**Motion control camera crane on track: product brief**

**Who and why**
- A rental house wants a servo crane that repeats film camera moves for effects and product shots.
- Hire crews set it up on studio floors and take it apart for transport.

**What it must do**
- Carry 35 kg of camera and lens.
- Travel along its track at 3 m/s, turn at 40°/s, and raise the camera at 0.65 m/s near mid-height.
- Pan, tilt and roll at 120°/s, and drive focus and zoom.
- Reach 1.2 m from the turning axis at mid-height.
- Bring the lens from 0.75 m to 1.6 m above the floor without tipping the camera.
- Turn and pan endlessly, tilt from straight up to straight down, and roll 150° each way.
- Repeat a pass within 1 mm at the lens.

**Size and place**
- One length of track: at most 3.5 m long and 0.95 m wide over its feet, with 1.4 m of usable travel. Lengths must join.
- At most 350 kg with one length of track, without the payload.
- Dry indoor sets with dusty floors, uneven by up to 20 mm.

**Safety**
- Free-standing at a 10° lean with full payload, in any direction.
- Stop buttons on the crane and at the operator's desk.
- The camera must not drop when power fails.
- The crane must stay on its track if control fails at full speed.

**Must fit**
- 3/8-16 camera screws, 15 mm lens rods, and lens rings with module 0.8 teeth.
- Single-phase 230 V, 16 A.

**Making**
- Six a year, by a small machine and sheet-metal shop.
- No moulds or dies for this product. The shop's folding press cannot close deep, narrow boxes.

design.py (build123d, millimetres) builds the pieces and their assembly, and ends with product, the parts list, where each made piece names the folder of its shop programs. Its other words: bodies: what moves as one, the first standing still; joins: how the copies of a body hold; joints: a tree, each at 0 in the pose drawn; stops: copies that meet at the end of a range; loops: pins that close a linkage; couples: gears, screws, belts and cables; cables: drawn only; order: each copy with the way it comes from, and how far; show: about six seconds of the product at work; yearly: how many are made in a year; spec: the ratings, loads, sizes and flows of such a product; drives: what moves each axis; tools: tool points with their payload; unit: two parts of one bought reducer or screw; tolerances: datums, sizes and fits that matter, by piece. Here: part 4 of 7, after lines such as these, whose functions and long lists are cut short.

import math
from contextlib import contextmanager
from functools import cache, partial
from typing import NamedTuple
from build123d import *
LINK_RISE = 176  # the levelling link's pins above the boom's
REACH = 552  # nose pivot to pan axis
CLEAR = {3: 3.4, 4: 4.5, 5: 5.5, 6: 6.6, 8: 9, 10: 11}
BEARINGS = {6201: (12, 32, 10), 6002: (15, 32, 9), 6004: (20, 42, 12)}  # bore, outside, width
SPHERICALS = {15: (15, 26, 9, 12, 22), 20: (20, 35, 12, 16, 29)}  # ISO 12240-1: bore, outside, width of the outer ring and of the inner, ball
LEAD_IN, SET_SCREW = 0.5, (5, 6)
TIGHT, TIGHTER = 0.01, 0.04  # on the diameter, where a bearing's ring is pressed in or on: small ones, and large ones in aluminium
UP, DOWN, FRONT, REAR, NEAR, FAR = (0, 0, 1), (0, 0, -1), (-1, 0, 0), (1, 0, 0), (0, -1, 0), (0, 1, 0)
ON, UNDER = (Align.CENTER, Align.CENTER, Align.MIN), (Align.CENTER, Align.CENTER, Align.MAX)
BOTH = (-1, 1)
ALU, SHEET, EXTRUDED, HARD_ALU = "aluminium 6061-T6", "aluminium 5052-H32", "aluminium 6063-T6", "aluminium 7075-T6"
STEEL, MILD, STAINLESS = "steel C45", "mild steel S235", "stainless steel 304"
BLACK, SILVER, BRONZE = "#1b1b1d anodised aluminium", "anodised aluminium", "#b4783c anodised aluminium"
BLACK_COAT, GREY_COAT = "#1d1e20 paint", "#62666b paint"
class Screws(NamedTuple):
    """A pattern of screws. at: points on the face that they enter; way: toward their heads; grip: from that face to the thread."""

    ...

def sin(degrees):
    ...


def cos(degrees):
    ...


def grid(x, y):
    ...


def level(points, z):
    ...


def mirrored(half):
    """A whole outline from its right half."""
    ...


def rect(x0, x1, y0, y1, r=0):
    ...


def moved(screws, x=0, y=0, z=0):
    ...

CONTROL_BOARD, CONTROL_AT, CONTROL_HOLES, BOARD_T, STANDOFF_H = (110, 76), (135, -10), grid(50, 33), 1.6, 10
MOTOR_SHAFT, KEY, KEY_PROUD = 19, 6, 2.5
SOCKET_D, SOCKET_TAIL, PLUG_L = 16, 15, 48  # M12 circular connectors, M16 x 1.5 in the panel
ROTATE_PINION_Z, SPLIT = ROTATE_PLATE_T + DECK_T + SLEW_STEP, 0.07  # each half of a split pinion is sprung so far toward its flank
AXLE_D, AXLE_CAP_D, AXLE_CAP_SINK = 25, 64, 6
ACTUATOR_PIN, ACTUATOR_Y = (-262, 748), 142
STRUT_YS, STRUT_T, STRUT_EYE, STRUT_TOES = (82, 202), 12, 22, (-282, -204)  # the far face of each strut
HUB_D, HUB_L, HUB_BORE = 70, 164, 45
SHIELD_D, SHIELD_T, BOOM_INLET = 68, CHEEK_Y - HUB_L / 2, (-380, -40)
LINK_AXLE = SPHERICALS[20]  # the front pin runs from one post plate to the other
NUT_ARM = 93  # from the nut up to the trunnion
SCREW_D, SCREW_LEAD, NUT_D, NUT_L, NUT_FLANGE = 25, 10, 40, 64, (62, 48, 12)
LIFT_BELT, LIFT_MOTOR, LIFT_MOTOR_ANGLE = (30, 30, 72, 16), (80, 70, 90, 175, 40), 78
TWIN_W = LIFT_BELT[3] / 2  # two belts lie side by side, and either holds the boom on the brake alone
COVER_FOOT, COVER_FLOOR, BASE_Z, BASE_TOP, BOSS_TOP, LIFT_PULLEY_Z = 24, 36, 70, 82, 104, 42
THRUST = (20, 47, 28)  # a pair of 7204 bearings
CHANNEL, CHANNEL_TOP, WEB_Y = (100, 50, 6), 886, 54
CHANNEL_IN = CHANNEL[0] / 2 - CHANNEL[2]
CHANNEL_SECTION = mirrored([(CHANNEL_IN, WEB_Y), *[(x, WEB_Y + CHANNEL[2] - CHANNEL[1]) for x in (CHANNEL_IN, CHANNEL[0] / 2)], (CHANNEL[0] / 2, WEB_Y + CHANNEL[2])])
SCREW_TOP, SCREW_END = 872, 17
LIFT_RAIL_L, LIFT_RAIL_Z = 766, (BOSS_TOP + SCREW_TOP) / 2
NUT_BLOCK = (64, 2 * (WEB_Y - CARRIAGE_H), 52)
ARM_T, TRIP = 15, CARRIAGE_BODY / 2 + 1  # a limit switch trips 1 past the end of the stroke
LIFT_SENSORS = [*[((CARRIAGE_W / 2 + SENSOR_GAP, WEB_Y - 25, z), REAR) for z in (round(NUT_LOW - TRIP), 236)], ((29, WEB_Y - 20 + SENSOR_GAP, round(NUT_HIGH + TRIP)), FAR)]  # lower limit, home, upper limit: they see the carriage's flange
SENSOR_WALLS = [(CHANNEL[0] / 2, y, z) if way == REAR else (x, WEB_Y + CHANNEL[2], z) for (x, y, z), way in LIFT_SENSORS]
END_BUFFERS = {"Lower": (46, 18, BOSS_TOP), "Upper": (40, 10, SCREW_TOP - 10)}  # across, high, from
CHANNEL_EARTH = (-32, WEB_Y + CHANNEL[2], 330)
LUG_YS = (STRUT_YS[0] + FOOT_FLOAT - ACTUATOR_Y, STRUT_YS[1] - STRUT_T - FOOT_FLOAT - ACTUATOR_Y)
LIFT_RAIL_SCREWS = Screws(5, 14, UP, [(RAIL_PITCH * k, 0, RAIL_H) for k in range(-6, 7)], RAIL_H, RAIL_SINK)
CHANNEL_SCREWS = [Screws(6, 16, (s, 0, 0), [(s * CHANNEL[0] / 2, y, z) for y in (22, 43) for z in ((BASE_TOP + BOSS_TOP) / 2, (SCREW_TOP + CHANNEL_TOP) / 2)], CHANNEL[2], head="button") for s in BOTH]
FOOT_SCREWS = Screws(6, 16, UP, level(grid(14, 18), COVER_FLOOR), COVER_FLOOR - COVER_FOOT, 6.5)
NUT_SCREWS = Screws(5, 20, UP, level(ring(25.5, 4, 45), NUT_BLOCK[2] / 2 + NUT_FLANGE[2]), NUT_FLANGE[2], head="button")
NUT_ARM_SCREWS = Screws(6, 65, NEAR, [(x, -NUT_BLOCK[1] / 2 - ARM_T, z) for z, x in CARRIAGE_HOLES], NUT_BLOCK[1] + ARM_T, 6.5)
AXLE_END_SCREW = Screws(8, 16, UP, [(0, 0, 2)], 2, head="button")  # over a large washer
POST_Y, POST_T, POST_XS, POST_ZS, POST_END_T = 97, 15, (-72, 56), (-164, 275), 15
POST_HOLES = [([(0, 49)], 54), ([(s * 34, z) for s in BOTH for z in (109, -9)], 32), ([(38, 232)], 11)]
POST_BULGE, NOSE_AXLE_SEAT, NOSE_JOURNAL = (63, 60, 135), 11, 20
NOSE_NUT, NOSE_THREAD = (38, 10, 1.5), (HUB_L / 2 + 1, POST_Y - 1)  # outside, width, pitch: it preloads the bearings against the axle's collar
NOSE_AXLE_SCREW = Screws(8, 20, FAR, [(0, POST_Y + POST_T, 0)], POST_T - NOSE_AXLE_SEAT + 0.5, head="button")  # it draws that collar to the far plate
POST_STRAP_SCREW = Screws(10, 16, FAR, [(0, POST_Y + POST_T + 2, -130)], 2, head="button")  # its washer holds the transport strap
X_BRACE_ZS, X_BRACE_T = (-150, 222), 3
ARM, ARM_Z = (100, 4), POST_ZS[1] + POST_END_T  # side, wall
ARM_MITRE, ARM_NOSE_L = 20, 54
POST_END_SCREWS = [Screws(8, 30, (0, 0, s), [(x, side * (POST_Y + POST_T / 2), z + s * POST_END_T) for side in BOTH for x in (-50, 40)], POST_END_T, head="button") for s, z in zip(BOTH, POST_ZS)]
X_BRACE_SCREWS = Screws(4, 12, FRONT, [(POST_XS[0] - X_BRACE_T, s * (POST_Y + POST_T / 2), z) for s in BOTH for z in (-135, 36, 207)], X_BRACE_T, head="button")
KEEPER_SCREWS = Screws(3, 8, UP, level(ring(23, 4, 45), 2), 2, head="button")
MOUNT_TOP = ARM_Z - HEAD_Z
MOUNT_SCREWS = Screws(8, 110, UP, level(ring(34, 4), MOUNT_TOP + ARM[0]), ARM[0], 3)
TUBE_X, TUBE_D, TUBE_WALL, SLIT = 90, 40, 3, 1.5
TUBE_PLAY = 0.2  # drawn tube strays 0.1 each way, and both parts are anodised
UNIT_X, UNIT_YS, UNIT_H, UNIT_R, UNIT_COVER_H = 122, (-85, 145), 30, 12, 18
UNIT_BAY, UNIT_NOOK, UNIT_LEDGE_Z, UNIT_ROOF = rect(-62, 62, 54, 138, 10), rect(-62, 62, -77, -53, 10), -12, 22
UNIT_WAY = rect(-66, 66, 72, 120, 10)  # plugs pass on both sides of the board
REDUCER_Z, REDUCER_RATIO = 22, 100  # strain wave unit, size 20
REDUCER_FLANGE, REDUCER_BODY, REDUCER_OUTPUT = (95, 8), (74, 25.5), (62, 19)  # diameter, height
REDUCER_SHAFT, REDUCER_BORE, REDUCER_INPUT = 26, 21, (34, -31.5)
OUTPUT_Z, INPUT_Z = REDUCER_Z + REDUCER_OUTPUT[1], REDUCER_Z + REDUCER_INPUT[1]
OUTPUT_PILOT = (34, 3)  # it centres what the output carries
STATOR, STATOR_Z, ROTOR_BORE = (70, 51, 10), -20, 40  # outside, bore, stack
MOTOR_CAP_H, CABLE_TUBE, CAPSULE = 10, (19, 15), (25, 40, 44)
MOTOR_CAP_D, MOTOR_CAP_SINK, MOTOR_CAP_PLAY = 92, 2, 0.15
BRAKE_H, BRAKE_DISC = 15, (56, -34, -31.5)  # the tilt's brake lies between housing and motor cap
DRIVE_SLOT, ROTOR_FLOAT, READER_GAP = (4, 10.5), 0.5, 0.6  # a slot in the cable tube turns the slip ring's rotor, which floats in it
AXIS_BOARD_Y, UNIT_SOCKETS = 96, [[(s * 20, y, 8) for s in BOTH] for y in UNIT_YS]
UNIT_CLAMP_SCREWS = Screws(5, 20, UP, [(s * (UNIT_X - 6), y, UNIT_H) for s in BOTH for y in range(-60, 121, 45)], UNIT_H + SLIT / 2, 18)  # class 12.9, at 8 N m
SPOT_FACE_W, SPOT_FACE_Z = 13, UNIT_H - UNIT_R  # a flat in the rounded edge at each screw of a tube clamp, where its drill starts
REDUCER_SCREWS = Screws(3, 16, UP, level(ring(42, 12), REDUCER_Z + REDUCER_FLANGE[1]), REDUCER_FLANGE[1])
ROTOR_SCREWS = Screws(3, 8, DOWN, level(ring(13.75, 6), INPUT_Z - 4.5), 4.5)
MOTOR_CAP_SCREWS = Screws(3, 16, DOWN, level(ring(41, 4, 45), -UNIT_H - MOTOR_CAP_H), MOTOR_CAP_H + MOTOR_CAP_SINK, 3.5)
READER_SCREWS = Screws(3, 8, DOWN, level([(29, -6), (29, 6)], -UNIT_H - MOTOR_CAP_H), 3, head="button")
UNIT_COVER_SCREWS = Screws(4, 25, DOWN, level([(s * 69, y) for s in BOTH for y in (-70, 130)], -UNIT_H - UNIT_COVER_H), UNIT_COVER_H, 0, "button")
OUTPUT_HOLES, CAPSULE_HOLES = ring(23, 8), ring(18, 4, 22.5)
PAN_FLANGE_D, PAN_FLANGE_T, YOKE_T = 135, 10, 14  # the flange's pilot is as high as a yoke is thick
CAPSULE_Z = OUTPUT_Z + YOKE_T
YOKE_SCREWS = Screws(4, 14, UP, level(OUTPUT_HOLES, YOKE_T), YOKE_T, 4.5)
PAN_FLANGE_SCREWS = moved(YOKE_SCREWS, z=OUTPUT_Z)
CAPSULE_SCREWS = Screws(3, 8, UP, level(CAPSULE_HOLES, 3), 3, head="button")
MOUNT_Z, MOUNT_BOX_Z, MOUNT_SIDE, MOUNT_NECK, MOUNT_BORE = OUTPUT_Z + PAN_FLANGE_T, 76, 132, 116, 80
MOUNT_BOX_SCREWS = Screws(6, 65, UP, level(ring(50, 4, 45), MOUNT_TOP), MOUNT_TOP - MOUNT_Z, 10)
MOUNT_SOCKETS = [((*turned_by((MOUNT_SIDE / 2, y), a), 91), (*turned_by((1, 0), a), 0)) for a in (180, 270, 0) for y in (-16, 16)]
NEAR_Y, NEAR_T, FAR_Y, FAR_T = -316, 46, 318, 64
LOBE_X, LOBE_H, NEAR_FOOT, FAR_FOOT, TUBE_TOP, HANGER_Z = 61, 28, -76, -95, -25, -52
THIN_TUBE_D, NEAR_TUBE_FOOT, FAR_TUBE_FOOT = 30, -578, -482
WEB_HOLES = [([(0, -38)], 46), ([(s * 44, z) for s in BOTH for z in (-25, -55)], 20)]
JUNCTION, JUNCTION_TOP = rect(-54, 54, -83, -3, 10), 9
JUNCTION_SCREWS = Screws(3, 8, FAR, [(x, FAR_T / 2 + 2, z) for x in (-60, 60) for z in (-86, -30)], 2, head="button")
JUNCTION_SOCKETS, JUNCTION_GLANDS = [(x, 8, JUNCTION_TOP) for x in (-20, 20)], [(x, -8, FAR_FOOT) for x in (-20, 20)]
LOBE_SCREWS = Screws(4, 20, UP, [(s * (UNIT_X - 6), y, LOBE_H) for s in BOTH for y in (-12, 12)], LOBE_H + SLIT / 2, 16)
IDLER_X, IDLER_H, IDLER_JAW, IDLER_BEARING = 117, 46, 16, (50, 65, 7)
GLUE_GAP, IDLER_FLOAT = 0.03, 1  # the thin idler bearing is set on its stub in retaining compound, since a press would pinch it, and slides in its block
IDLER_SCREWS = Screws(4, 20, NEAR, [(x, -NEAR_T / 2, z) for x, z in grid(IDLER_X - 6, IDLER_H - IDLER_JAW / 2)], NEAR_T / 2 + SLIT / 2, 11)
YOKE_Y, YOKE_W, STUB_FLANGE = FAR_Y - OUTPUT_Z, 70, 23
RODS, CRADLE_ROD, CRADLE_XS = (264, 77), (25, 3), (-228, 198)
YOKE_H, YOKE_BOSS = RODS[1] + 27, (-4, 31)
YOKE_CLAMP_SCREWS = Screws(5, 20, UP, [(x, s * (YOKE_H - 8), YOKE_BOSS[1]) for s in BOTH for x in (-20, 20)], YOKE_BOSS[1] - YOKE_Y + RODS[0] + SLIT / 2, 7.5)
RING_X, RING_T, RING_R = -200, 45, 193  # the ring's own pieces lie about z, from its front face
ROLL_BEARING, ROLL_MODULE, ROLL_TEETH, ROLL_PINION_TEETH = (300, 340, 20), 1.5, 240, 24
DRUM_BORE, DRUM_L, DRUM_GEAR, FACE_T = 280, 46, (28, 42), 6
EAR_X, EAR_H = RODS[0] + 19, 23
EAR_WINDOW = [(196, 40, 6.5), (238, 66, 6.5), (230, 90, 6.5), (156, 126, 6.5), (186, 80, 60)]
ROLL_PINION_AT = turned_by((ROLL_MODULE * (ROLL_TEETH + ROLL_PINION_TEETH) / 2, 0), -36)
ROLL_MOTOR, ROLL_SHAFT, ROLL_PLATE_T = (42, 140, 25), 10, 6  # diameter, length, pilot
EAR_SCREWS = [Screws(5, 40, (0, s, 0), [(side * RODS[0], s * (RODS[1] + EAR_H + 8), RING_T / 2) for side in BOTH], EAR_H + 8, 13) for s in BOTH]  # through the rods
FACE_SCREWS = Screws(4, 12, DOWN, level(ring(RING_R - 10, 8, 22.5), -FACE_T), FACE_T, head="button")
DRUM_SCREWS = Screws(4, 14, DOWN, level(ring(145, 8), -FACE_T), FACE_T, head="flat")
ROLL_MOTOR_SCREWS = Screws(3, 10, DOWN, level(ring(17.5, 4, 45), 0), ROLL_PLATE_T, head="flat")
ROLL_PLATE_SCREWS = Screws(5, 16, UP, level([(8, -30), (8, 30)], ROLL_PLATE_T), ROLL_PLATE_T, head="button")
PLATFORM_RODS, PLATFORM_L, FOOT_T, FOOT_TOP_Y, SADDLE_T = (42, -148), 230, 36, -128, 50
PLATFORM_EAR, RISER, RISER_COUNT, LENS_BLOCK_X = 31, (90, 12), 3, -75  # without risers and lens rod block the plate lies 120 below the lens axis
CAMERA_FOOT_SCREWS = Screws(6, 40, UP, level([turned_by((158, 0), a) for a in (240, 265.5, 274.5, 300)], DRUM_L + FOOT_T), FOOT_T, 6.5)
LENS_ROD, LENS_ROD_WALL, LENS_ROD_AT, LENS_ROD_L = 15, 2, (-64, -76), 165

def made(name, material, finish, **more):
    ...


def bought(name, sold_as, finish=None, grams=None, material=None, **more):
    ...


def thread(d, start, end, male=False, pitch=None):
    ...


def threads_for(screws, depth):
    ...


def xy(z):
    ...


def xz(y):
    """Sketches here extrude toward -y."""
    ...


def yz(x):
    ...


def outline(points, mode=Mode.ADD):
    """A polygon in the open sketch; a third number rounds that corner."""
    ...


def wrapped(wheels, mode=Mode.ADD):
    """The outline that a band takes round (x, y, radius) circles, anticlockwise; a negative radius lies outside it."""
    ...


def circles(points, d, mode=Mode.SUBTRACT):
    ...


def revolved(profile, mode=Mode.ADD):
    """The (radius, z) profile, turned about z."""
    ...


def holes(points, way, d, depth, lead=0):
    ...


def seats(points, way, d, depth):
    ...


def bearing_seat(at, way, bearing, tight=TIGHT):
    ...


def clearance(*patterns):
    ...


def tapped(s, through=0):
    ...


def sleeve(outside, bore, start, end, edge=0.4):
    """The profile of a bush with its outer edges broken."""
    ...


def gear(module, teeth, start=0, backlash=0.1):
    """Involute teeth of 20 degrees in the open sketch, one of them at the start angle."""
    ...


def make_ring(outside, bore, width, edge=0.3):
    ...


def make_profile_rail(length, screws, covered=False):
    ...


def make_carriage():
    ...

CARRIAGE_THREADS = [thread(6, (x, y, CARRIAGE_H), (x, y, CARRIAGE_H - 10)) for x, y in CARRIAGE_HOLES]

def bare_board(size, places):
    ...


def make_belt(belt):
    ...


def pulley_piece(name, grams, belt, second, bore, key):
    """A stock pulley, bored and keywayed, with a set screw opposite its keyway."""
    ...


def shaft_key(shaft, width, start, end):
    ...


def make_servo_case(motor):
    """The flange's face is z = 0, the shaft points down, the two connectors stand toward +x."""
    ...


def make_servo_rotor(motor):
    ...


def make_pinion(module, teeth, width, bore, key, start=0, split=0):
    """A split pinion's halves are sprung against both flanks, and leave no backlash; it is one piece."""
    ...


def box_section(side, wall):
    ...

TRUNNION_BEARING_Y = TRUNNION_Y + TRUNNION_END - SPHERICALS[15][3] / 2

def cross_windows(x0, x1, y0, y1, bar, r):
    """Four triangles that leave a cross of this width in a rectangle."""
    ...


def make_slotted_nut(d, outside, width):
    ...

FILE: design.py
@made("Actuator foot", ALU, BLACK)
def make_actuator_foot():
    with BuildPart() as foot:
        with BuildSketch(xz(LUG_YS[1])):
            wrapped([(0, 0, STRUT_EYE), (26, COVER_FOOT), (-26, COVER_FOOT)])
            Circle(10, mode=Mode.SUBTRACT)
        extrude(amount=LUG_YS[1] - LUG_YS[0])
        for s, y in zip(BOTH, LUG_YS):
            bearing_seat((0, y, 0), (0, s, 0), BEARINGS[6002])
            holes([(0, y, 0)], (0, s, 0), 26, BEARINGS[6002][2] + 1)
        tapped(FOOT_SCREWS)
    return foot.part


@made("Foot axle", STAINLESS, "stainless steel")
def make_foot_axle():
    r, length = BEARINGS[6002][0] / 2 - 0.01, STRUT_YS[1] - STRUT_YS[0] + STRUT_T
    with BuildPart() as axle:
        revolved([(0, -length - 4), (9.5, -length - 4), (10, -length - 3.5), (10, -length), (r, -length), (r, -0.5), (r - 0.5, 0), (0, 0)])
        tapped(AXLE_END_SCREW)
    return axle.part


@made("Actuator channel", EXTRUDED, BLACK, threads=[thread(12, Vector(p) - Vector(way) * CHANNEL[2], p) for p, (_, way) in zip(SENSOR_WALLS, LIFT_SENSORS)])
def make_actuator_channel():
    wall = CHANNEL[2]
    with BuildPart() as channel:
        with BuildSketch(xy(BASE_TOP)):
            outline(CHANNEL_SECTION)
        extrude(amount=CHANNEL_TOP - BASE_TOP)
        clearance(*CHANNEL_SCREWS)
        holes([(0, WEB_Y, LIFT_RAIL_Z + p[0]) for p in LIFT_RAIL_SCREWS.at], NEAR, LIFT_RAIL_SCREWS.d, wall)
        holes([CHANNEL_EARTH], FAR, CLEAR[5], wall)
        for place, (_, way) in zip(SENSOR_WALLS, LIFT_SENSORS):
            holes([place], way, 12, wall)
    return channel.part


@made("Actuator top block", ALU, BLACK)
def make_actuator_top_block():
    with BuildPart() as block:
        with BuildSketch(xy(SCREW_TOP)):
            outline(mirrored([(24, -21, 8), (CHANNEL_IN - 0.05, 6, 8), (CHANNEL_IN - 0.05, WEB_Y, 3)]))
            Circle(13, mode=Mode.SUBTRACT)
        extrude(amount=CHANNEL_TOP - SCREW_TOP)
        bearing_seat((0, 0, SCREW_TOP), DOWN, BEARINGS[6002])
        for screws in CHANNEL_SCREWS:
            tapped(screws.only(lambda x, y, z: z > SCREW_TOP))
    return block.part


LIFT_RAIL = "profile rail and carriage 20, flanged, 766 long, 17.8 kN"
bought("Lift rail", LIFT_RAIL, "ground steel", 1660, "bearing steel")(partial(make_profile_rail, LIFT_RAIL_L, LIFT_RAIL_SCREWS))
bought("Lift carriage", LIFT_RAIL, "ground steel", 400, "bearing steel", threads=CARRIAGE_THREADS)(make_carriage)
for end, (outside, high, _) in END_BUFFERS.items():
    bought(f"{end} end buffer", f"rubber buffer ring {outside} x 27 x {high}, 80 Shore A", "black rubber", round(0.00095 * (outside**2 - 27**2) * high), "rubber")(partial(make_ring, outside, 27, high, 1))
BALL_SCREW = "ball screw and nut 25 x 10, thread 770 long, 29 kN"
SCREW_FOOT = BASE_Z + THRUST[2]

@bought("Ball screw", BALL_SCREW, "bright steel", 3000, "bearing steel", threads=[thread(THRUST[0], (0, 0, BASE_Z - 6), (0, 0, BASE_Z + 2), True, 1), thread(SCREW_D, (0, 0, SCREW_FOOT), (0, 0, SCREW_TOP - 2), True, SCREW_LEAD)])
def make_ball_screw():
    end, journal, r, top = SCREW_END / 2, (THRUST[0] + TIGHT) / 2, SCREW_D / 2, (BEARINGS[6002][0] + TIGHT) / 2
    with BuildPart() as screw:
        revolved([(0, LIFT_PULLEY_Z), (end, LIFT_PULLEY_Z), (end, BASE_Z - 6), (journal, BASE_Z - 6), (journal, SCREW_FOOT), (r, SCREW_FOOT), (r, SCREW_TOP - 2), (10, SCREW_TOP), (top, SCREW_TOP), (top, SCREW_TOP + 10), (0, SCREW_TOP + 10)])
        with BuildSketch(yz(0)):
            outline(rect(-2.5, 2.5, LIFT_PULLEY_Z + 2, LIFT_PULLEY_Z + 20, 2.49))
        extrude(amount=journal - 0.1)
    return screw.part


NUT_TOP = NUT_BLOCK[2] / 2 + NUT_FLANGE[2]


@bought("Ball nut", BALL_SCREW, "grey steel", 480, "bearing steel", threads=[thread(SCREW_D, (0, 0, NUT_TOP - NUT_L), (0, 0, NUT_TOP), pitch=SCREW_LEAD)])
def make_ball_nut():
    with BuildPart() as nut:
        with BuildSketch(xy(NUT_TOP)):
            Circle(NUT_FLANGE[0] / 2)
            Rectangle(*NUT_FLANGE[:2], mode=Mode.INTERSECT)
            Circle(SCREW_D / 2, mode=Mode.SUBTRACT)
        extrude(amount=-NUT_FLANGE[2])
        revolved(sleeve(NUT_D - 0.02, SCREW_D, NUT_TOP - NUT_L, NUT_TOP))
        clearance(NUT_SCREWS)
    return nut.part


@made("Nut block", ALU, BLACK)
def make_nut_block():
    with BuildPart() as block:
        Box(*NUT_BLOCK)
        seats([(0, 0, NUT_BLOCK[2] / 2)], UP, NUT_D, NUT_BLOCK[2])
        tapped(NUT_SCREWS)
        holes(NUT_ARM_SCREWS.deep(ARM_T), NEAR, CLEAR[NUT_ARM_SCREWS.d], NUT_BLOCK[1])
    return block.part


@made("Nut arm", ALU, BLACK)
def make_nut_arm():
    x, y, z = 35, -NUT_BLOCK[1] / 2, 29
    with BuildPart() as arm:
        with BuildSketch(xz(y)):
            wrapped([(6 - x, 6 - z, 6), (x - 6, 6 - z, 6), (x - 6, z - 6, 6), (0, NUT_ARM, 24), (6 - x, z - 6, 6)])
            circles([(0, NUT_ARM)], 22)
        extrude(amount=ARM_T)
        seats([(0, y - ARM_T, NUT_ARM)], NEAR, SPHERICALS[15][1] - 2 * TIGHT, TRUNNION_BEARING_Y + SPHERICALS[15][2] / 2 - (ACTUATOR_Y + y - ARM_T))
        holes([(0, y, NUT_ARM)], FAR, 31, 3)
        clearance(NUT_ARM_SCREWS)
    return arm.part


LIFT_SERVO = "brushless servo motor 230 V 750 W, 2.4 N m, 3000 rpm, flange 80, spring brake 24 V 5.3 N m, absolute encoder"
bought("Lift motor stator", LIFT_SERVO, BLACK_COAT, 3000, "aluminium")(partial(make_servo_case, LIFT_MOTOR))
bought("Lift motor rotor", LIFT_SERVO, "bright steel", 172, "steel")(partial(make_servo_rotor, LIFT_MOTOR))
bought("Lift belt", "timing belt AT5, 8 wide, endless, 360 long, steel cords", "black rubber", 10, "rubber", flexible=True)(partial(make_belt, (*LIFT_BELT[:3], TWIN_W)))
pulley_piece("Screw pulley", 90, LIFT_BELT, 0, SCREW_END, 5)
pulley_piece("Lift motor pulley", 85, LIFT_BELT, 1, MOTOR_SHAFT, KEY)


# ================================================================ Nose post and arm
def make_post_plate():
    (front, back), (foot, top), (out, low, high), face = POST_XS, POST_ZS, POST_BULGE, POST_Y + POST_T
    with BuildPart() as plate:
        with BuildSketch(xz(face)):
            outline([(front, foot), (back, foot), (back, low - 20, 20), (out, low, 20), (out, high, 10), (back, high + 10, 10), (back, top), (front, top)])
            for places, d in POST_HOLES:
                circles(places, d)
        extrude(amount=POST_T)
        seats([(0, POST_Y, 0)], NEAR, NOSE_JOURNAL, NOSE_AXLE_SEAT)
        seats([(0, face, LINK_RISE)], FAR, LINK_AXLE[1] - 2 * TIGHT, LINK_AXLE[2])
        holes([(0, face, LINK_RISE)], FAR, LINK_AXLE[1] - 4, POST_T)
        tapped(POST_STRAP_SCREW, POST_T)
        tapped(KEEPER_SCREWS._replace(way=FAR, at=[(x, face + z, LINK_RISE + y) for x, y, z in KEEPER_SCREWS.at]))
        for screws in (*POST_END_SCREWS, X_BRACE_SCREWS):
            tapped(screws.only(lambda x, y, z: y > 0))
    return plate.part


@made("Far post plate", ALU, BLACK)
def make_far_post_plate():
    with BuildPart() as plate:
        add(make_post_plate())
        clearance(NOSE_AXLE_SCREW)
    return plate.part


@made("Near post plate", ALU, BLACK)
def make_near_post_plate():
    with BuildPart() as plate:
        add(make_post_plate())
        mirror(about=Plane.XZ, mode=Mode.REPLACE)
    return plate.part


@made("Bearing keeper", ALU, BLACK)
def make_bearing_keeper():
    with BuildPart() as keeper:
        with BuildSketch():
            Circle(28)
            Circle(LINK_AXLE[1] / 2 - 2, mode=Mode.SUBTRACT)
        extrude(amount=KEEPER_SCREWS.grip)
        clearance(KEEPER_SCREWS)
    return keeper.part


@made("Nose axle", STEEL, "bright steel", threads=[thread(AXLE_D, *[(0, 0, z) for z in NOSE_THREAD], True, NOSE_NUT[2])])
def make_nose_axle():
    """Its z points to the near side."""
    end, collar, r, journal = POST_Y + NOSE_AXLE_SEAT - 0.5, HUB_L / 2 + SHIELD_T, AXLE_D / 2 - 0.01, NOSE_JOURNAL / 2 - 0.01
    with BuildPart() as axle:
        revolved([
            (0, -end), (journal - 0.5, -end), (journal, 0.5 - end), (journal, -POST_Y), (17, -POST_Y), (17, -collar), (r, -collar),
            (r, NOSE_THREAD[1] - 1), (r - 1, NOSE_THREAD[1]), (journal, NOSE_THREAD[1]), (journal, end - 0.5), (journal - 0.5, end), (0, end),
        ])
        tapped(NOSE_AXLE_SCREW._replace(way=DOWN, at=[(0, 0, -POST_Y - POST_T)]))
    return axle.part


@bought("Nose lock nut", "self-locking slotted shaft nut M25 x 1.5", "blackened steel", 45, "steel", threads=[thread(AXLE_D, (0, 0, 0), (0, 0, NOSE_NUT[1]), pitch=NOSE_NUT[2])])
def make_nose_lock_nut():
    return make_slotted_nut(AXLE_D, *NOSE_NUT[:2])


@made("Post foot plate", ALU, SILVER)
def make_post_foot_plate():
    half = [(POST_XS[0], POST_Y + POST_T, 2), (POST_XS[1], POST_Y + POST_T, 2), (POST_XS[1], POST_Y - 9, 2), (0, POST_Y - 9, 8)]
    with BuildPart() as plate:
        with BuildSketch(xy(POST_ZS[0])):
            outline(half + [(x, -y, r) for x, y, r in half[::-1]])
        extrude(amount=-POST_END_T)
        clearance(POST_END_SCREWS[0])
    return plate.part


@made("Post brace", ALU, BRONZE)
def make_post_brace():
    (low, high), w = X_BRACE_ZS, POST_Y + POST_T
    with BuildPart() as brace:
        with BuildSketch(yz(POST_XS[0])):
            outline(mirrored([(POST_Y - 3, low, 5), (POST_Y - 3, POST_ZS[0] - POST_END_T, 2), (w, POST_ZS[0] - POST_END_T, 2), (w, ARM_Z, 2), (POST_Y - 3, ARM_Z, 2), (POST_Y - 3, high, 5)]))
            cross_windows(20 - w, w - 20, low + 32, high - 32, 24, 8)
        extrude(amount=-X_BRACE_T)
        clearance(X_BRACE_SCREWS)
    return brace.part


@made("Arm foot plate", ALU, BLACK_COAT)
def make_arm_foot_plate():
    with BuildPart() as plate:
        with BuildSketch(xy(POST_ZS[1])):
            outline(rect(*POST_XS, -POST_Y - POST_T, POST_Y + POST_T, 2))
            circles([(-10, 0)], 40)
        extrude(amount=POST_END_T)
        clearance(POST_END_SCREWS[1])
    return plate.part


ARM_END = Plane((POST_XS[1] - 6, 0, ARM_Z), x_dir=FAR, z_dir=(cos(ARM_MITRE), 0, sin(ARM_MITRE)))


@made("Arm tube", EXTRUDED, BLACK_COAT)
def make_arm_tube():
    with BuildPart() as tube:
        with BuildSketch(yz(ARM_NOSE_L - REACH)), Locations((0, ARM_Z + ARM[0] / 2)):
            box_section(*ARM)
        extrude(amount=REACH + POST_XS[1])
        split(bisect_by=ARM_END, keep=Keep.BOTTOM)
    return tube.part


@made("Arm end cap", ALU, BLACK_COAT)
def make_arm_end_cap():
    with BuildPart() as cap:
        with BuildSketch():
            outline(rect(-ARM[0] / 2, ARM[0] / 2, 0, ARM[0] / cos(ARM_MITRE) - 1, 5))
        extrude(amount=ARM[1])
    return cap.part


@made("Arm nose", ALU, BLACK_COAT)
def make_arm_nose():
    r = ARM[0] / 2
    with BuildPart() as nose:
        with BuildSketch(xy(MOUNT_TOP)):
            Circle(r)
            outline(rect(0, ARM_NOSE_L, -r, r))
        extrude(amount=ARM[0])
        holes([(0, 0, MOUNT_TOP)], DOWN, 50, ARM[0] - 12)
        clearance(MOUNT_SCREWS)
    return nose.part


# ================================================================ Pan and tilt units
def slits(xs, y, start):
    """In the open sketch: a saw cut on each side at y, from start out."""
    for s in BOTH:
        outline(rect(s * start, s * (xs + 1), y - SLIT / 2, y + SLIT / 2), Mode.SUBTRACT)


def clamp(screws):
    clearance(screws._replace(grip=screws.grip - SLIT))
    tapped(screws)


def spot_faces(screws):
    """Round about each screw, and open to the side."""
    with BuildSketch(xy(SPOT_FACE_Z)) as flats, Locations(*[(x + math.copysign(SPOT_FACE_W / 2, x), y) for x, y, _ in screws.at]):
        SlotCenterToCenter(SPOT_FACE_W, SPOT_FACE_W)
    extrude(flats.sketch, UNIT_H - SPOT_FACE_Z, mode=Mode.SUBTRACT)


AXIS_BOARD_SCREWS = Screws(3, 6, DOWN, [(x, AXIS_BOARD_Y + y, UNIT_LEDGE_Z - BOARD_T) for x, y in CONTROL_HOLES], BOARD_T, head="button")


@made("Unit housing", ALU, BLACK)
def make_unit_housing():
    with BuildPart() as housing:
        with BuildSketch(xz(UNIT_YS[1])):
            RectangleRounded(2 * UNIT_X, 2 * UNIT_H, UNIT_R)
            circles([(s * TUBE_X, 0) for s in BOTH], TUBE_D + TUBE_PLAY)
            slits(UNIT_X, 0, TUBE_X)
        extrude(amount=UNIT_YS[1] - UNIT_YS[0])
        with BuildSketch(xy(UNIT_LEDGE_Z)):
            outline(UNIT_BAY)
        extrude(amount=-UNIT_H, mode=Mode.SUBTRACT)
        with BuildSketch(xy(UNIT_ROOF)):
            outline(rect(-44, 44, UNIT_BAY[0][1], UNIT_BAY[2][1], 10))
            outline(UNIT_WAY)
        extrude(amount=-2 * UNIT_H, mode=Mode.SUBTRACT)
        with BuildSketch(xy(UNIT_ROOF)):
            outline(UNIT_NOOK)
        extrude(amount=-2 * UNIT_H, mode=Mode.SUBTRACT)
        holes([(0, 0, UNIT_H)], UP, REDUCER_FLANGE[0] + 1, UNIT_H - REDUCER_Z)
        seats([(0, 0, REDUCER_Z)], UP, REDUCER_BODY[0], REDUCER_BODY[1] + 0.5)
        seats([(0, 0, -UNIT_H)], DOWN, MOTOR_CAP_D + 0.03, MOTOR_CAP_SINK)
        seats([(0, 0, MOTOR_CAP_SINK - UNIT_H)], DOWN, STATOR[0] + 0.05, UNIT_H - MOTOR_CAP_SINK + STATOR_Z + STATOR[2])
        holes([(0, 0, -UNIT_H)], DOWN, STATOR[0] - 3, UNIT_H)
        for places, way in zip(UNIT_SOCKETS, (NEAR, FAR)):
            holes(places, way, SOCKET_D, 10)
        spot_faces(UNIT_CLAMP_SCREWS)
        clamp(UNIT_CLAMP_SCREWS)
        for screws in (REDUCER_SCREWS, MOTOR_CAP_SCREWS, UNIT_COVER_SCREWS, AXIS_BOARD_SCREWS):
            tapped(screws)
    return housing.part


def lengthened(screws, more):
    """The screws of a pan unit, as they pass the brake of a tilt unit too."""
    return moved(screws._replace(grip=screws.grip + more, length=5 * ((screws.length + more) // 5) if more else screws.length), z=-more)


def make_cover(brake):
    with BuildPart() as cover:
        with BuildSketch(xy(-UNIT_H)):
            outline(rect(-76, 76, *UNIT_YS, 8))
        extrude(amount=-UNIT_COVER_H - brake)
        with BuildSketch(xy(-UNIT_H)):
            outline(rect(-62, 62, UNIT_NOOK[0][1], UNIT_BAY[2][1], 10))
            outline(rect(-73, 73, -60, 120, 10))
        extrude(amount=3 - UNIT_COVER_H - brake, mode=Mode.SUBTRACT)
        clearance(lengthened(UNIT_COVER_SCREWS, brake))
    return cover.part


@made("Pan unit cover", ALU, BLACK)
def make_pan_unit_cover():
    return make_cover(0)


@made("Tilt unit cover", ALU, BLACK)
def make_tilt_unit_cover():
    return make_cover(BRAKE_H)


REDUCER = "hollow-shaft strain wave reducer with crossed roller output, size 20, ratio 100, 40 N m"


@bought("Reducer housing", REDUCER, "grey steel", 938, "alloy steel")
def make_reducer_housing():
    (flange, thick), (body, deep), (output, high), bore = REDUCER_FLANGE, REDUCER_BODY, REDUCER_OUTPUT, REDUCER_SHAFT / 2 + 0.05
    with BuildPart() as housing:
        revolved([(r, REDUCER_Z + z) for r, z in [
            (bore, -deep), (body / 2 - 0.8, -deep), (body / 2 - 0.01, 0.8 - deep), (body / 2 - 0.01, 0), (flange / 2, 0), (flange / 2, thick), (body / 2, thick),
            (body / 2, high - 1.8), (body / 2 - 0.8, high - 1), (output / 2 + 0.05, high - 1), (output / 2 + 0.05, 2.25), (bore, 2.25),
        ]])
        clearance(REDUCER_SCREWS)
    return housing.part


@bought("Reducer output", REDUCER, "bright steel", 276, "bearing steel", threads=[thread(4, (x, y, OUTPUT_Z), (x, y, OUTPUT_Z - 6)) for x, y in OUTPUT_HOLES])
def make_reducer_output():
    with BuildPart() as output:
        revolved(sleeve(REDUCER_OUTPUT[0], REDUCER_SHAFT + 0.9, REDUCER_Z + 2.3, OUTPUT_Z, LEAD_IN))
        revolved(sleeve(OUTPUT_PILOT[0] - 0.02, REDUCER_SHAFT + 0.9, OUTPUT_Z - 1, OUTPUT_Z + OUTPUT_PILOT[1], LEAD_IN))
        holes(level(OUTPUT_HOLES, OUTPUT_Z), UP, 4, 6)
    return output.part


@bought("Reducer input shaft", REDUCER, "bright steel", 120, "alloy steel", threads=threads_for(ROTOR_SCREWS, 4.5))
def make_reducer_input_shaft():
    bore, shaft, end, step = REDUCER_BORE / 2, REDUCER_SHAFT / 2, REDUCER_INPUT[0] / 2, REDUCER_Z - REDUCER_BODY[1] - 0.4
    with BuildPart() as hollow:
        revolved([(bore, INPUT_Z), (end, INPUT_Z), (end, step), (shaft, step), (shaft, OUTPUT_Z + 1), (bore, OUTPUT_Z + 1)])
        tapped(ROTOR_SCREWS, 4.5)
    return hollow.part


TORQUE_MOTOR = "frameless torque motor 70 x 10, bore 40, 48 V, 0.75 N m, Hall sensors"


@bought("Torque motor stator", TORQUE_MOTOR, "copper", 195, "laminated silicon steel")
def make_torque_motor_stator():
    outer, inner, top = STATOR[0] / 2, STATOR[1] / 2, STATOR_Z + STATOR[2]
    with BuildPart() as stator:
        revolved([(inner, STATOR_Z), (inner + 1.3, STATOR_Z), (inner + 1.3, STATOR_Z - 5, 1.5), (outer - 2, STATOR_Z - 5, 1.5), (outer - 2, STATOR_Z), (outer, STATOR_Z), (outer, top), (outer - 2, top), (outer - 2, top + 5, 1.5), (inner + 1.3, top + 5, 1.5), (inner + 1.3, top), (inner, top)])
    return stator.part


bought("Torque motor rotor", TORQUE_MOTOR, "nickel", 72, "steel ring with neodymium magnets")(partial(make_ring, STATOR[1] - 1.2, ROTOR_BORE, STATOR[2] + 4))
ENCODER_Z = -UNIT_H - 1


def make_rotor_hub(brake):
    seat, pilot, bore, shoulder = ROTOR_BORE / 2 - 0.015, REDUCER_INPUT[0] / 2 + 0.015, REDUCER_BORE / 2, STATOR_Z + STATOR[2] + 2
    web, end = INPUT_Z - ROTOR_SCREWS.grip, ENCODER_Z - brake
    with BuildPart() as hub:
        revolved([(pilot, end), (seat - 0.4, end), (seat, end + 0.4), (seat, shoulder), (seat + 2.5, shoulder), (seat + 2.5, shoulder + 2), (pilot + 0.4, shoulder + 2), (pilot, shoulder + 1.6), (pilot, INPUT_Z), (bore, INPUT_Z), (bore, web), (pilot, web)])
        clearance(ROTOR_SCREWS)
    return hub.part


@made("Pan rotor hub", ALU, SILVER)
def make_pan_rotor_hub():
    return make_rotor_hub(0)


@made("Tilt rotor hub", ALU, SILVER)
def make_tilt_rotor_hub():
    return make_rotor_hub(BRAKE_H)


TILT_BRAKE, BRAKE_WAY = "flat spring-applied brake, hollow, bore 40, 48 V 6 W, 0.8 N m", (0, 32)


@bought("Tilt brake", TILT_BRAKE, "blackened steel", 430, "steel")
def make_tilt_brake():
    (disc, low, high), top, r = BRAKE_DISC, MOTOR_CAP_SINK - UNIT_H, MOTOR_CAP_D / 2
    foot, bore, pilot = top - BRAKE_H, ROTOR_BORE / 2 + 1, STATOR[0] / 2 - 0.015
    with BuildPart() as brake:
        revolved([
            (bore, top), (r - 0.5, top), (r, top - 0.5), (r, foot), (pilot, foot), (pilot, foot - 2), (26, foot - 2), (26, foot + 2), (bore, foot + 2),
            (bore, low - 0.1), (disc / 2 + 0.5, low - 0.1), (disc / 2 + 0.5, high + 0.1), (bore, high + 0.1),
        ])
        holes(MOTOR_CAP_SCREWS.deep(MOTOR_CAP_SCREWS.grip), UP, CLEAR[MOTOR_CAP_SCREWS.d], BRAKE_H)
        holes([(*BRAKE_WAY, top)], UP, 4, BRAKE_H + 2)  # for the motor's leads
    return brake.part


bought("Tilt brake disc", TILT_BRAKE, "grey steel", 20, "steel")(partial(make_ring, BRAKE_DISC[0], ROTOR_BORE, BRAKE_DISC[2] - BRAKE_DISC[1]))


ENCODER = "magnetic encoder ring and reader 50, bore 40, axial, multi-turn absolute, 18 bit, 5 V"
bought("Encoder ring", ENCODER, "blackened steel", 22, "stainless steel")(partial(make_ring, 50, ROTOR_BORE, 4))


@bought("Encoder reader", ENCODER, "green plastic", 6, "pbt", threads=threads_for(READER_SCREWS, 5.4))
def make_encoder_reader():
    floor = -UNIT_H - MOTOR_CAP_H + READER_SCREWS.grip
    with BuildPart() as reader:
        with BuildSketch(xy(floor)):
            outline(rect(20, 32.5, -9.5, 9.5, 1.5))
        extrude(amount=ENCODER_Z - floor - READER_GAP)
        tapped(READER_SCREWS, 5.4)
    return reader.part


@made("Motor cap", ALU, SILVER)
def make_motor_cap():
    foot, bore, floor = -UNIT_H - MOTOR_CAP_H, CABLE_TUBE[0] / 2 + 0.025, READER_SCREWS.grip - UNIT_H - MOTOR_CAP_H
    r, room, top = (MOTOR_CAP_D - MOTOR_CAP_PLAY) / 2, STATOR[0] / 2, MOTOR_CAP_SINK - UNIT_H
    with BuildPart() as cap:
        revolved([(bore, foot), (r - 0.4, foot), (r, foot + 0.4), (r, top - 0.4), (r - 0.4, top), (room + 0.4, top), (room, top - 0.4), (room, floor), (bore, floor)])
        clearance(MOTOR_CAP_SCREWS, READER_SCREWS)
        holes([(0, 27, foot)], DOWN, 14, READER_SCREWS.grip)  # for the motor's leads
    return cap.part


def make_cable_tube(brake):
    with BuildPart() as tube:
        revolved(sleeve(*CABLE_TUBE, -UNIT_H - MOTOR_CAP_H - brake, OUTPUT_Z - 1))
        with BuildSketch(yz(0)), Locations((0, OUTPUT_Z - 1)):
            SlotOverall(2 * DRIVE_SLOT[1], DRIVE_SLOT[0], rotation=90)
        extrude(amount=CABLE_TUBE[0], mode=Mode.SUBTRACT)
    return tube.part


@made("Pan cable tube", ALU, SILVER)
def make_pan_cable_tube():
    return make_cable_tube(0)


@made("Tilt cable tube", ALU, SILVER)
def make_tilt_cable_tube():
    return make_cable_tube(BRAKE_H)


CAPSULE_RING = "capsule slip ring 25, 18 circuits, 48 V 20 A, with network and video"


@bought("Capsule slip ring stator", CAPSULE_RING, "black plastic", 45, "abs")
def make_capsule_slip_ring_stator():
    (body, length, flange), bore = CAPSULE, CABLE_TUBE[1] / 2 - ROTOR_FLOAT + 0.03
    with BuildPart() as stator:
        revolved([(bore, 0), (flange / 2, 0), (flange / 2, 3), (body / 2, 3), (body / 2, length, 1.5), (0, length), (0, length - 8), (bore, length - 8)])
        clearance(CAPSULE_SCREWS)
    return stator.part


@bought("Capsule slip ring rotor", CAPSULE_RING, "brass", 25, "abs")
def make_capsule_slip_ring_rotor():
    with BuildPart() as rotor:
        revolved(sleeve(CABLE_TUBE[1] - 2 * ROTOR_FLOAT, 0, -26, CAPSULE[1] - 8.05, LEAD_IN))
        with BuildSketch(yz(0)), Locations((0, -21)):
            SlotOverall(8, DRIVE_SLOT[0] - ROTOR_FLOAT, rotation=90)
        extrude(amount=CABLE_TUBE[0] / 2 - ROTOR_FLOAT)
    return rotor.part


@made("Axis board", "FR4", "green")
def make_axis_board():
    with BuildPart() as board:
        bare_board(CONTROL_BOARD, CONTROL_HOLES)
    return board.part


def pilot_seat(z):
    seats([(0, 0, z)], DOWN, OUTPUT_PILOT[0], OUTPUT_PILOT[1] + 0.5)


@made("Pan flange", ALU, SILVER)
def make_pan_flange():
    with BuildPart() as flange:
        revolved(sleeve(PAN_FLANGE_D, REDUCER_SHAFT + 2, OUTPUT_Z, MOUNT_Z, 1))
        revolved(sleeve(MOUNT_BORE - 0.1, REDUCER_SHAFT + 2, OUTPUT_Z, CAPSULE_Z, LEAD_IN))
        pilot_seat(OUTPUT_Z)
        clearance(PAN_FLANGE_SCREWS)
        tapped(moved(CAPSULE_SCREWS, z=CAPSULE_Z))
        tapped(MOUNT_BOX_SCREWS, PAN_FLANGE_T)
    return flange.part


@made("Mount box", ALU, BLACK)
def make_mount_box():
    roof = MOUNT_TOP - 13
    with BuildPart() as box:
        with BuildSketch(xy(MOUNT_BOX_Z)) as plan:
            Rectangle(MOUNT_SIDE, MOUNT_SIDE)
            chamfer(plan.vertices(), 20)
        extrude(amount=MOUNT_TOP - MOUNT_BOX_Z)
        with Locations((0, 0, MOUNT_Z)):
            Cylinder(MOUNT_NECK / 2, MOUNT_BOX_Z - MOUNT_Z, align=ON)
        holes([(0, 0, MOUNT_Z)], DOWN, MOUNT_BORE, roof - MOUNT_Z)
        for at, way in MOUNT_SOCKETS:
            holes([at], way, SOCKET_D, 18)
            holes([at], way, 14.5, 38)
        clearance(MOUNT_BOX_SCREWS)
        tapped(MOUNT_SCREWS, MOUNT_TOP - roof)
    return box.part


# ================================================================ Head frame
def make_tube(d, wall, start, end):
    with BuildPart() as tube:
        revolved(sleeve(d, d - 2 * wall, start, end, 0.3))
    return tube.part


def hanger_screws(thickness):
    """Through a drop tube, across its bracket."""
    return Screws(6, (thickness - 6) // 5 * 5, NEAR, [(s * TUBE_X, -thickness / 2, HANGER_Z) for s in BOTH], thickness / 2, 6)


def make_drop_tube(d, foot):
    with BuildPart() as tube:
        add(make_tube(d, TUBE_WALL, foot, TUBE_TOP))
        holes([(0, -d / 2, HANGER_Z)], NEAR, CLEAR[6], d)
    return tube.part


@made("Cross tube", ALU, "#3a3836 anodised aluminium")
def make_cross_tube():
    return make_tube(TUBE_D, TUBE_WALL + 1, NEAR_Y - NEAR_T / 2 - 4, FAR_Y + FAR_T / 2)


@made("Near drop tube", ALU, "#3a3836 anodised aluminium")
def make_near_drop_tube():
    return make_drop_tube(THIN_TUBE_D, NEAR_TUBE_FOOT)


@made("Far drop tube", ALU, "#3a3836 anodised aluminium")
def make_far_drop_tube():
    return make_drop_tube(TUBE_D, FAR_TUBE_FOOT)


def bracket(thickness, tube, waist, foot):
    """Two split eyes for the cross tubes, over two sockets for the drop tubes."""
    leg = TUBE_X + tube / 2 + 6
    with BuildSketch(Plane.XZ) as section:
        outline(mirrored([(leg, foot, 3), (leg, -LOBE_H - 10, 10), (UNIT_X, 4 - LOBE_H, 10), (UNIT_X, LOBE_H, 10), (LOBE_X, LOBE_H, 8), (LOBE_X, waist, 9.5)]))
        circles([(s * TUBE_X, 0) for s in BOTH], TUBE_D + TUBE_PLAY)
        slits(UNIT_X, 0, TUBE_X)
    extrude(section.sketch, thickness / 2, both=True)
    seats([(s * TUBE_X, 0, foot) for s in BOTH], DOWN, tube + TUBE_PLAY, TUBE_TOP - foot)
    spot_faces(LOBE_SCREWS)
    clamp(LOBE_SCREWS)
    screws = hanger_screws(thickness)
    clearance(screws)
    tapped(screws, thickness / 2)


@made("Near bracket", ALU, BLACK)
def make_near_bracket():
    with BuildPart() as part:
        bracket(NEAR_T, THIN_TUBE_D, -4, NEAR_FOOT)
        with BuildSketch(xz(NEAR_T / 2 - 12)):
            outline(rect(-68, 68, NEAR_FOOT - 20, -12, 10))
        extrude(amount=NEAR_T, mode=Mode.SUBTRACT)
        for places, d in WEB_HOLES:
            holes([(x, NEAR_T / 2, z) for x, z in places], FAR, d, 12)
    return part.part


@made("Far bracket", ALU, BLACK)
def make_far_bracket():
    with BuildPart() as part:
        bracket(FAR_T, TUBE_D, JUNCTION_TOP, FAR_FOOT)
        with BuildSketch(xz(FAR_T / 2)):
            outline(JUNCTION)
        extrude(amount=FAR_T - 8, mode=Mode.SUBTRACT)
        holes(JUNCTION_SOCKETS, UP, SOCKET_D, JUNCTION_TOP - JUNCTION[2][1] + 1)
        holes(JUNCTION_GLANDS, DOWN, SOCKET_D, JUNCTION[0][1] - FAR_FOOT + 1)
        tapped(JUNCTION_SCREWS)
    return part.part


@made("Junction cover", SHEET, BLACK)
def make_junction_cover():
    with BuildPart() as cover:
        with BuildSketch(xz(FAR_T / 2 + 2)):
            outline(rect(-66, 66, -93, 3, 4))
        extrude(amount=2)
        clearance(JUNCTION_SCREWS)
    return cover.part


@bought("Cable gland", "cable gland M16 x 1.5, for cables of 4 to 8", "#2550c0 plastic", 7, "pa6", threads=[thread(SOCKET_D, (0, 0, 0), (0, 0, -10), True)])
def make_cable_gland():
    with BuildPart() as gland:
        revolved([(3.1, -10), (8, -10), (8, 0), (10.5, 0), (10.5, 4), (8, 4), (8, 6), (10, 6), (10, 20, 5), (3.1, 20)])
    return gland.part


IDLER_RING = "sealed deep groove ball bearing, size 61810, bore 50, outside 65, 7 wide, 6.1 kN"


@bought("Idler bearing outer ring", IDLER_RING, "ground steel", 28, "bearing steel")
def make_idler_bearing_outer_ring():
    with BuildPart() as outer:
        revolved(sleeve(IDLER_BEARING[1], 56.1, 0, IDLER_BEARING[2], 0.3))
        revolved(sleeve(61.1, 0, 1.45, IDLER_BEARING[2] - 1.45, 1), Mode.SUBTRACT)
    return outer.part


@bought("Idler bearing inner ring", IDLER_RING, "ground steel", 22, "bearing steel")
def make_idler_bearing_inner_ring():
    with BuildPart() as inner:  # with its balls
        revolved(sleeve(56, IDLER_BEARING[0], 0, IDLER_BEARING[2], 0.1))
        revolved(sleeve(61, IDLER_BEARING[0], 1.5, IDLER_BEARING[2] - 1.5, 1))
    return inner.part


IDLER_SEAT = -NEAR_Y - YOKE_Y - STUB_FLANGE - 2  # the bearing's inner face, from the middle of the block


@made("Idler block", ALU, BLACK)
def make_idler_block():
    with BuildPart() as block:
        with BuildSketch(xy(-IDLER_H)):
            RectangleRounded(2 * IDLER_X, NEAR_T, 8)
            circles([(s * TUBE_X, 0) for s in BOTH], THIN_TUBE_D + TUBE_PLAY)
            slits(IDLER_X, 0, TUBE_X)
        extrude(amount=2 * IDLER_H)
        with BuildSketch(xz(-2)):
            outline(rect(-68, 68, 8 - IDLER_H, IDLER_H - 8, 10))
        extrude(amount=NEAR_T, mode=Mode.SUBTRACT)
        with BuildSketch(Plane.XZ):
            for s in BOTH:
                outline(rect(s * 72, s * (IDLER_X + 20), IDLER_JAW - IDLER_H, IDLER_H - IDLER_JAW, 10), Mode.ADD)
        extrude(amount=NEAR_T, both=True, mode=Mode.SUBTRACT)
        holes([(0, NEAR_T / 2, 0)], FAR, IDLER_BEARING[1] + 3, NEAR_T / 2 - IDLER_SEAT)
        seats([(0, IDLER_SEAT, 0)], FAR, IDLER_BEARING[1] + GLUE_GAP, IDLER_BEARING[2] + IDLER_FLOAT)
        holes([(0, NEAR_T / 2, 0)], FAR, 60, NEAR_T)
        clamp(IDLER_SCREWS)
    return block.part


@made("Idler stub", ALU, BLACK)
def make_idler_stub():
    r, shoulder = (IDLER_BEARING[0] - GLUE_GAP) / 2, -STUB_FLANGE - 2
    pilot, high, bore = OUTPUT_PILOT[0] / 2 - 0.01, OUTPUT_PILOT[1], REDUCER_SHAFT / 2 + 1
    with BuildPart() as stub:
        revolved([(bore, high), (pilot - LEAD_IN, high), (pilot, high - LEAD_IN), (pilot, 0), (30.5, 0), (31, -0.5), (31, -STUB_FLANGE), (27, -STUB_FLANGE), (27, shoulder), (r, shoulder), (r, -40.5), (r - 0.5, -41), (17, -41), (17, -high), (bore, -high)])
        tapped(YOKE_SCREWS)
    return stub.part


@made("Tilt yoke", ALU, BLACK)
def make_tilt_yoke():
    inner = RODS[1] - 18
    with BuildPart() as yoke:
        with BuildSketch(Plane.YZ):
            outline(mirrored([(inner - 12, 0, 12), (inner, YOKE_BOSS[0], 6), (YOKE_H, YOKE_BOSS[0], 6), (YOKE_H, YOKE_BOSS[1], 6), (inner, YOKE_BOSS[1]), (inner, YOKE_T, 9)]))
            circles([(s * RODS[1], YOKE_Y - RODS[0]) for s in BOTH], CRADLE_ROD[0] + TUBE_PLAY)
            slits(YOKE_H, YOKE_Y - RODS[0], RODS[1])
        extrude(amount=YOKE_W / 2, both=True)
        holes([(0, 0, YOKE_T)], UP, REDUCER_SHAFT + 2, YOKE_T)
        pilot_seat(0)
        clearance(YOKE_SCREWS)
        tapped(moved(CAPSULE_SCREWS, z=YOKE_T))
        clamp(YOKE_CLAMP_SCREWS)
    return yoke.part

@made("Cradle rod", ALU, "#3a3836 anodised aluminium")
def make_cradle_rod():
    with BuildPart() as rod:
        add(make_tube(*CRADLE_ROD, *CRADLE_XS))
        holes([(0, CRADLE_ROD[0] / 2, RING_X + RING_T / 2)], FAR, CLEAR[EAR_SCREWS[0].d], CRADLE_ROD[0])
    return rod.part


# ================================================================ Roll ring
ROLL_PLATE_AT = Pos(*ROLL_PINION_AT, RING_T) * Rot(0, 0, -36)


@made("Roll frame", ALU, BLACK)
def make_roll_frame():
    x, y, r = EAR_X - 8, RODS[1], 8
    right = [(0, 0, RING_R), (x, -y - EAR_H + r, r), (x, EAR_H - y - r, r), (RING_R + 28, 0, -26), (x, y - EAR_H + r, r), (x, y + EAR_H - r, r)]
    with BuildPart() as frame:
        with BuildSketch():
            wrapped(right + [(-a, -b, c) for a, b, c in right])
            for sx, sy in ((1, 1), (-1, 1), (-1, -1)):
                outline([(sx * a, sy * b, c) for a, b, c in EAR_WINDOW], Mode.SUBTRACT)
            circles(grid(*RODS), CRADLE_ROD[0] + TUBE_PLAY)
            Circle(ROLL_BEARING[1] / 2 - 7, mode=Mode.SUBTRACT)
        extrude(amount=RING_T)
        bearing_seat((0, 0, 0), DOWN, ROLL_BEARING, TIGHTER)
        holes([(0, 0, RING_T)], UP, ROLL_MODULE * (ROLL_TEETH + 2) + 5, RING_T - DRUM_GEAR[0] + 2)
        holes([(*ROLL_PINION_AT, RING_T)], UP, ROLL_MODULE * (ROLL_PINION_TEETH + 2) + 5, RING_T - DRUM_GEAR[0] + 2)
        for screws in EAR_SCREWS:
            clearance(screws)
            tapped(screws, EAR_H + 8)
        tapped(FACE_SCREWS)
        tapped(ROLL_PLATE_SCREWS._replace(at=[tuple((ROLL_PLATE_AT * Pos(p)).position) for p in ROLL_PLATE_SCREWS.at]))
    return frame.part


ROLL_RING = "slim four-point ball bearing, sealed, bore 300, outside 340, 20 wide, 71 kN"
bought("Roll bearing outer ring", ROLL_RING, "ground steel", 1300, "bearing steel")(partial(make_ring, ROLL_BEARING[1], 320.1, ROLL_BEARING[2], 1))
bought("Roll bearing inner ring", ROLL_RING, "ground steel", 1100, "bearing steel")(partial(make_ring, 320, ROLL_BEARING[0], ROLL_BEARING[2], 0.1))


def make_face_ring(outside, bore, screws):
    with BuildPart() as face:
        with BuildSketch():
            Circle(outside / 2)
            Circle(bore / 2, mode=Mode.SUBTRACT)
        extrude(amount=-FACE_T)
        clearance(screws)
    return face.part


@made("Outer face ring", ALU, BLACK)
def make_outer_face_ring():
    return make_face_ring(2 * RING_R, 322, FACE_SCREWS)


@made("Inner face ring", ALU, BLACK)
def make_inner_face_ring():
    return make_face_ring(318, DRUM_BORE - 4, DRUM_SCREWS)


@made("Roll drum", HARD_ALU, BLACK)
def make_roll_drum():
    bore, seat, (start, end) = DRUM_BORE / 2, (ROLL_BEARING[0] + TIGHTER) / 2, DRUM_GEAR
    with BuildPart() as drum:
        revolved([(bore, 0), (seat - LEAD_IN, 0), (seat, LEAD_IN), (seat, ROLL_BEARING[2]), (seat + 7, ROLL_BEARING[2]), (seat + 7, start), (170, start), (170, DRUM_L), (bore, DRUM_L)])
        with BuildSketch(xy(start)):
            gear(ROLL_MODULE, ROLL_TEETH)
            Circle(bore, mode=Mode.SUBTRACT)
        extrude(amount=end - start)
        tapped(DRUM_SCREWS)
        tapped(CAMERA_FOOT_SCREWS)
    return drum.part


ROLL_SERVO = "brushless servo gearmotor 48 V 60 W with drive, planetary gearbox 42 mm, 200 rpm, 2.2 N m, spring brake holding 4 N m, multi-turn absolute encoder"


@bought("Roll gearmotor", ROLL_SERVO, "aluminium", 850, "steel", threads=threads_for(ROLL_MOTOR_SCREWS, 6))
def make_roll_gearmotor():
    (d, length, pilot), z = ROLL_MOTOR, ROLL_PLATE_T
    with BuildPart() as motor:
        revolved([(0, z + 20), (ROLL_SHAFT / 2 + 0.05, z + 20), (ROLL_SHAFT / 2 + 0.05, z - 2), (pilot / 2, z - 2), (pilot / 2, z), (d / 2, z), (d / 2, z + 48), (d / 2 - 1, z + 49), (d / 2, z + 50), (d / 2, z + length, 3), (0, z + length)])
        tapped(ROLL_MOTOR_SCREWS, 6)
    return motor.part


@bought("Roll gearmotor shaft", ROLL_SERVO, "bright steel", 26, "steel")
def make_roll_gearmotor_shaft():
    end = DRUM_GEAR[0] - RING_T
    with BuildPart() as shaft:
        revolved(sleeve(ROLL_SHAFT, 0, end, ROLL_PLATE_T + 19.95))
        shaft_key(ROLL_SHAFT, 3, end + 1, end + 13)
    return shaft.part


bought("Roll pinion", "split anti-backlash spur gear module 1.5, 24 teeth, bore 10, keyway, case-hardened", "ground steel", 100, "case-hardening steel 16MnCr5")(partial(make_pinion, ROLL_MODULE, ROLL_PINION_TEETH, DRUM_GEAR[1] - DRUM_GEAR[0], ROLL_SHAFT + 0.03, 3, 180 / ROLL_PINION_TEETH, SPLIT))


@made("Roll motor plate", ALU, BLACK)
def make_roll_motor_plate():
    with BuildPart() as plate:
        with BuildSketch():
            wrapped([(0, 0, 24), (8, -30, 9), (0, 0, 24), (8, 30, 9)])
            Circle(ROLL_MOTOR[2] / 2 + 0.2, mode=Mode.SUBTRACT)
        extrude(amount=ROLL_PLATE_T)
        clearance(ROLL_MOTOR_SCREWS, ROLL_PLATE_SCREWS)
    return plate.part


PLATFORM_EYES = [(s * PLATFORM_RODS[0], PLATFORM_RODS[1]) for s in BOTH]
FOOT_SET_SCREWS = [(x, FOOT_TOP_Y, DRUM_L + FOOT_T / 2) for x, _ in PLATFORM_EYES]
FOOT_WALL = FOOT_TOP_Y - PLATFORM_RODS[1] - CRADLE_ROD[0] / 2


@made("Camera foot", ALU, BLACK)
def make_camera_foot():
    with BuildPart() as foot:
        with BuildSketch(xy(DRUM_L)):
            outline(mirrored([(48, -167, 30), (90, -146, 6), (90, FOOT_TOP_Y, 6)]))
            circles(PLATFORM_EYES, CRADLE_ROD[0] + TUBE_PLAY)
        extrude(amount=FOOT_T)
        clearance(CAMERA_FOOT_SCREWS)
        holes(FOOT_SET_SCREWS, FAR, SET_SCREW[0], FOOT_WALL + 1)
    return foot.part


@made("Platform rod", ALU, "#3a3836 anodised aluminium")
def make_platform_rod():
    return make_tube(*CRADLE_ROD, DRUM_L, DRUM_L + PLATFORM_L)


SADDLE_SCREWS = Screws(5, 20, NEAR, [(s * (PLATFORM_RODS[0] + 21), PLATFORM_RODS[1] - 16, z) for s in BOTH for z in (-12, 12)], 16 + SLIT / 2, 9)
LENS_ROD_SCREW = Screws(4, 20, FRONT, [(LENS_BLOCK_X, LENS_ROD_AT[1] - 14, 0)], LENS_ROD_AT[0] - LENS_BLOCK_X + SLIT / 2)  # it draws the slit shut; loosened, the rod slides or is swapped
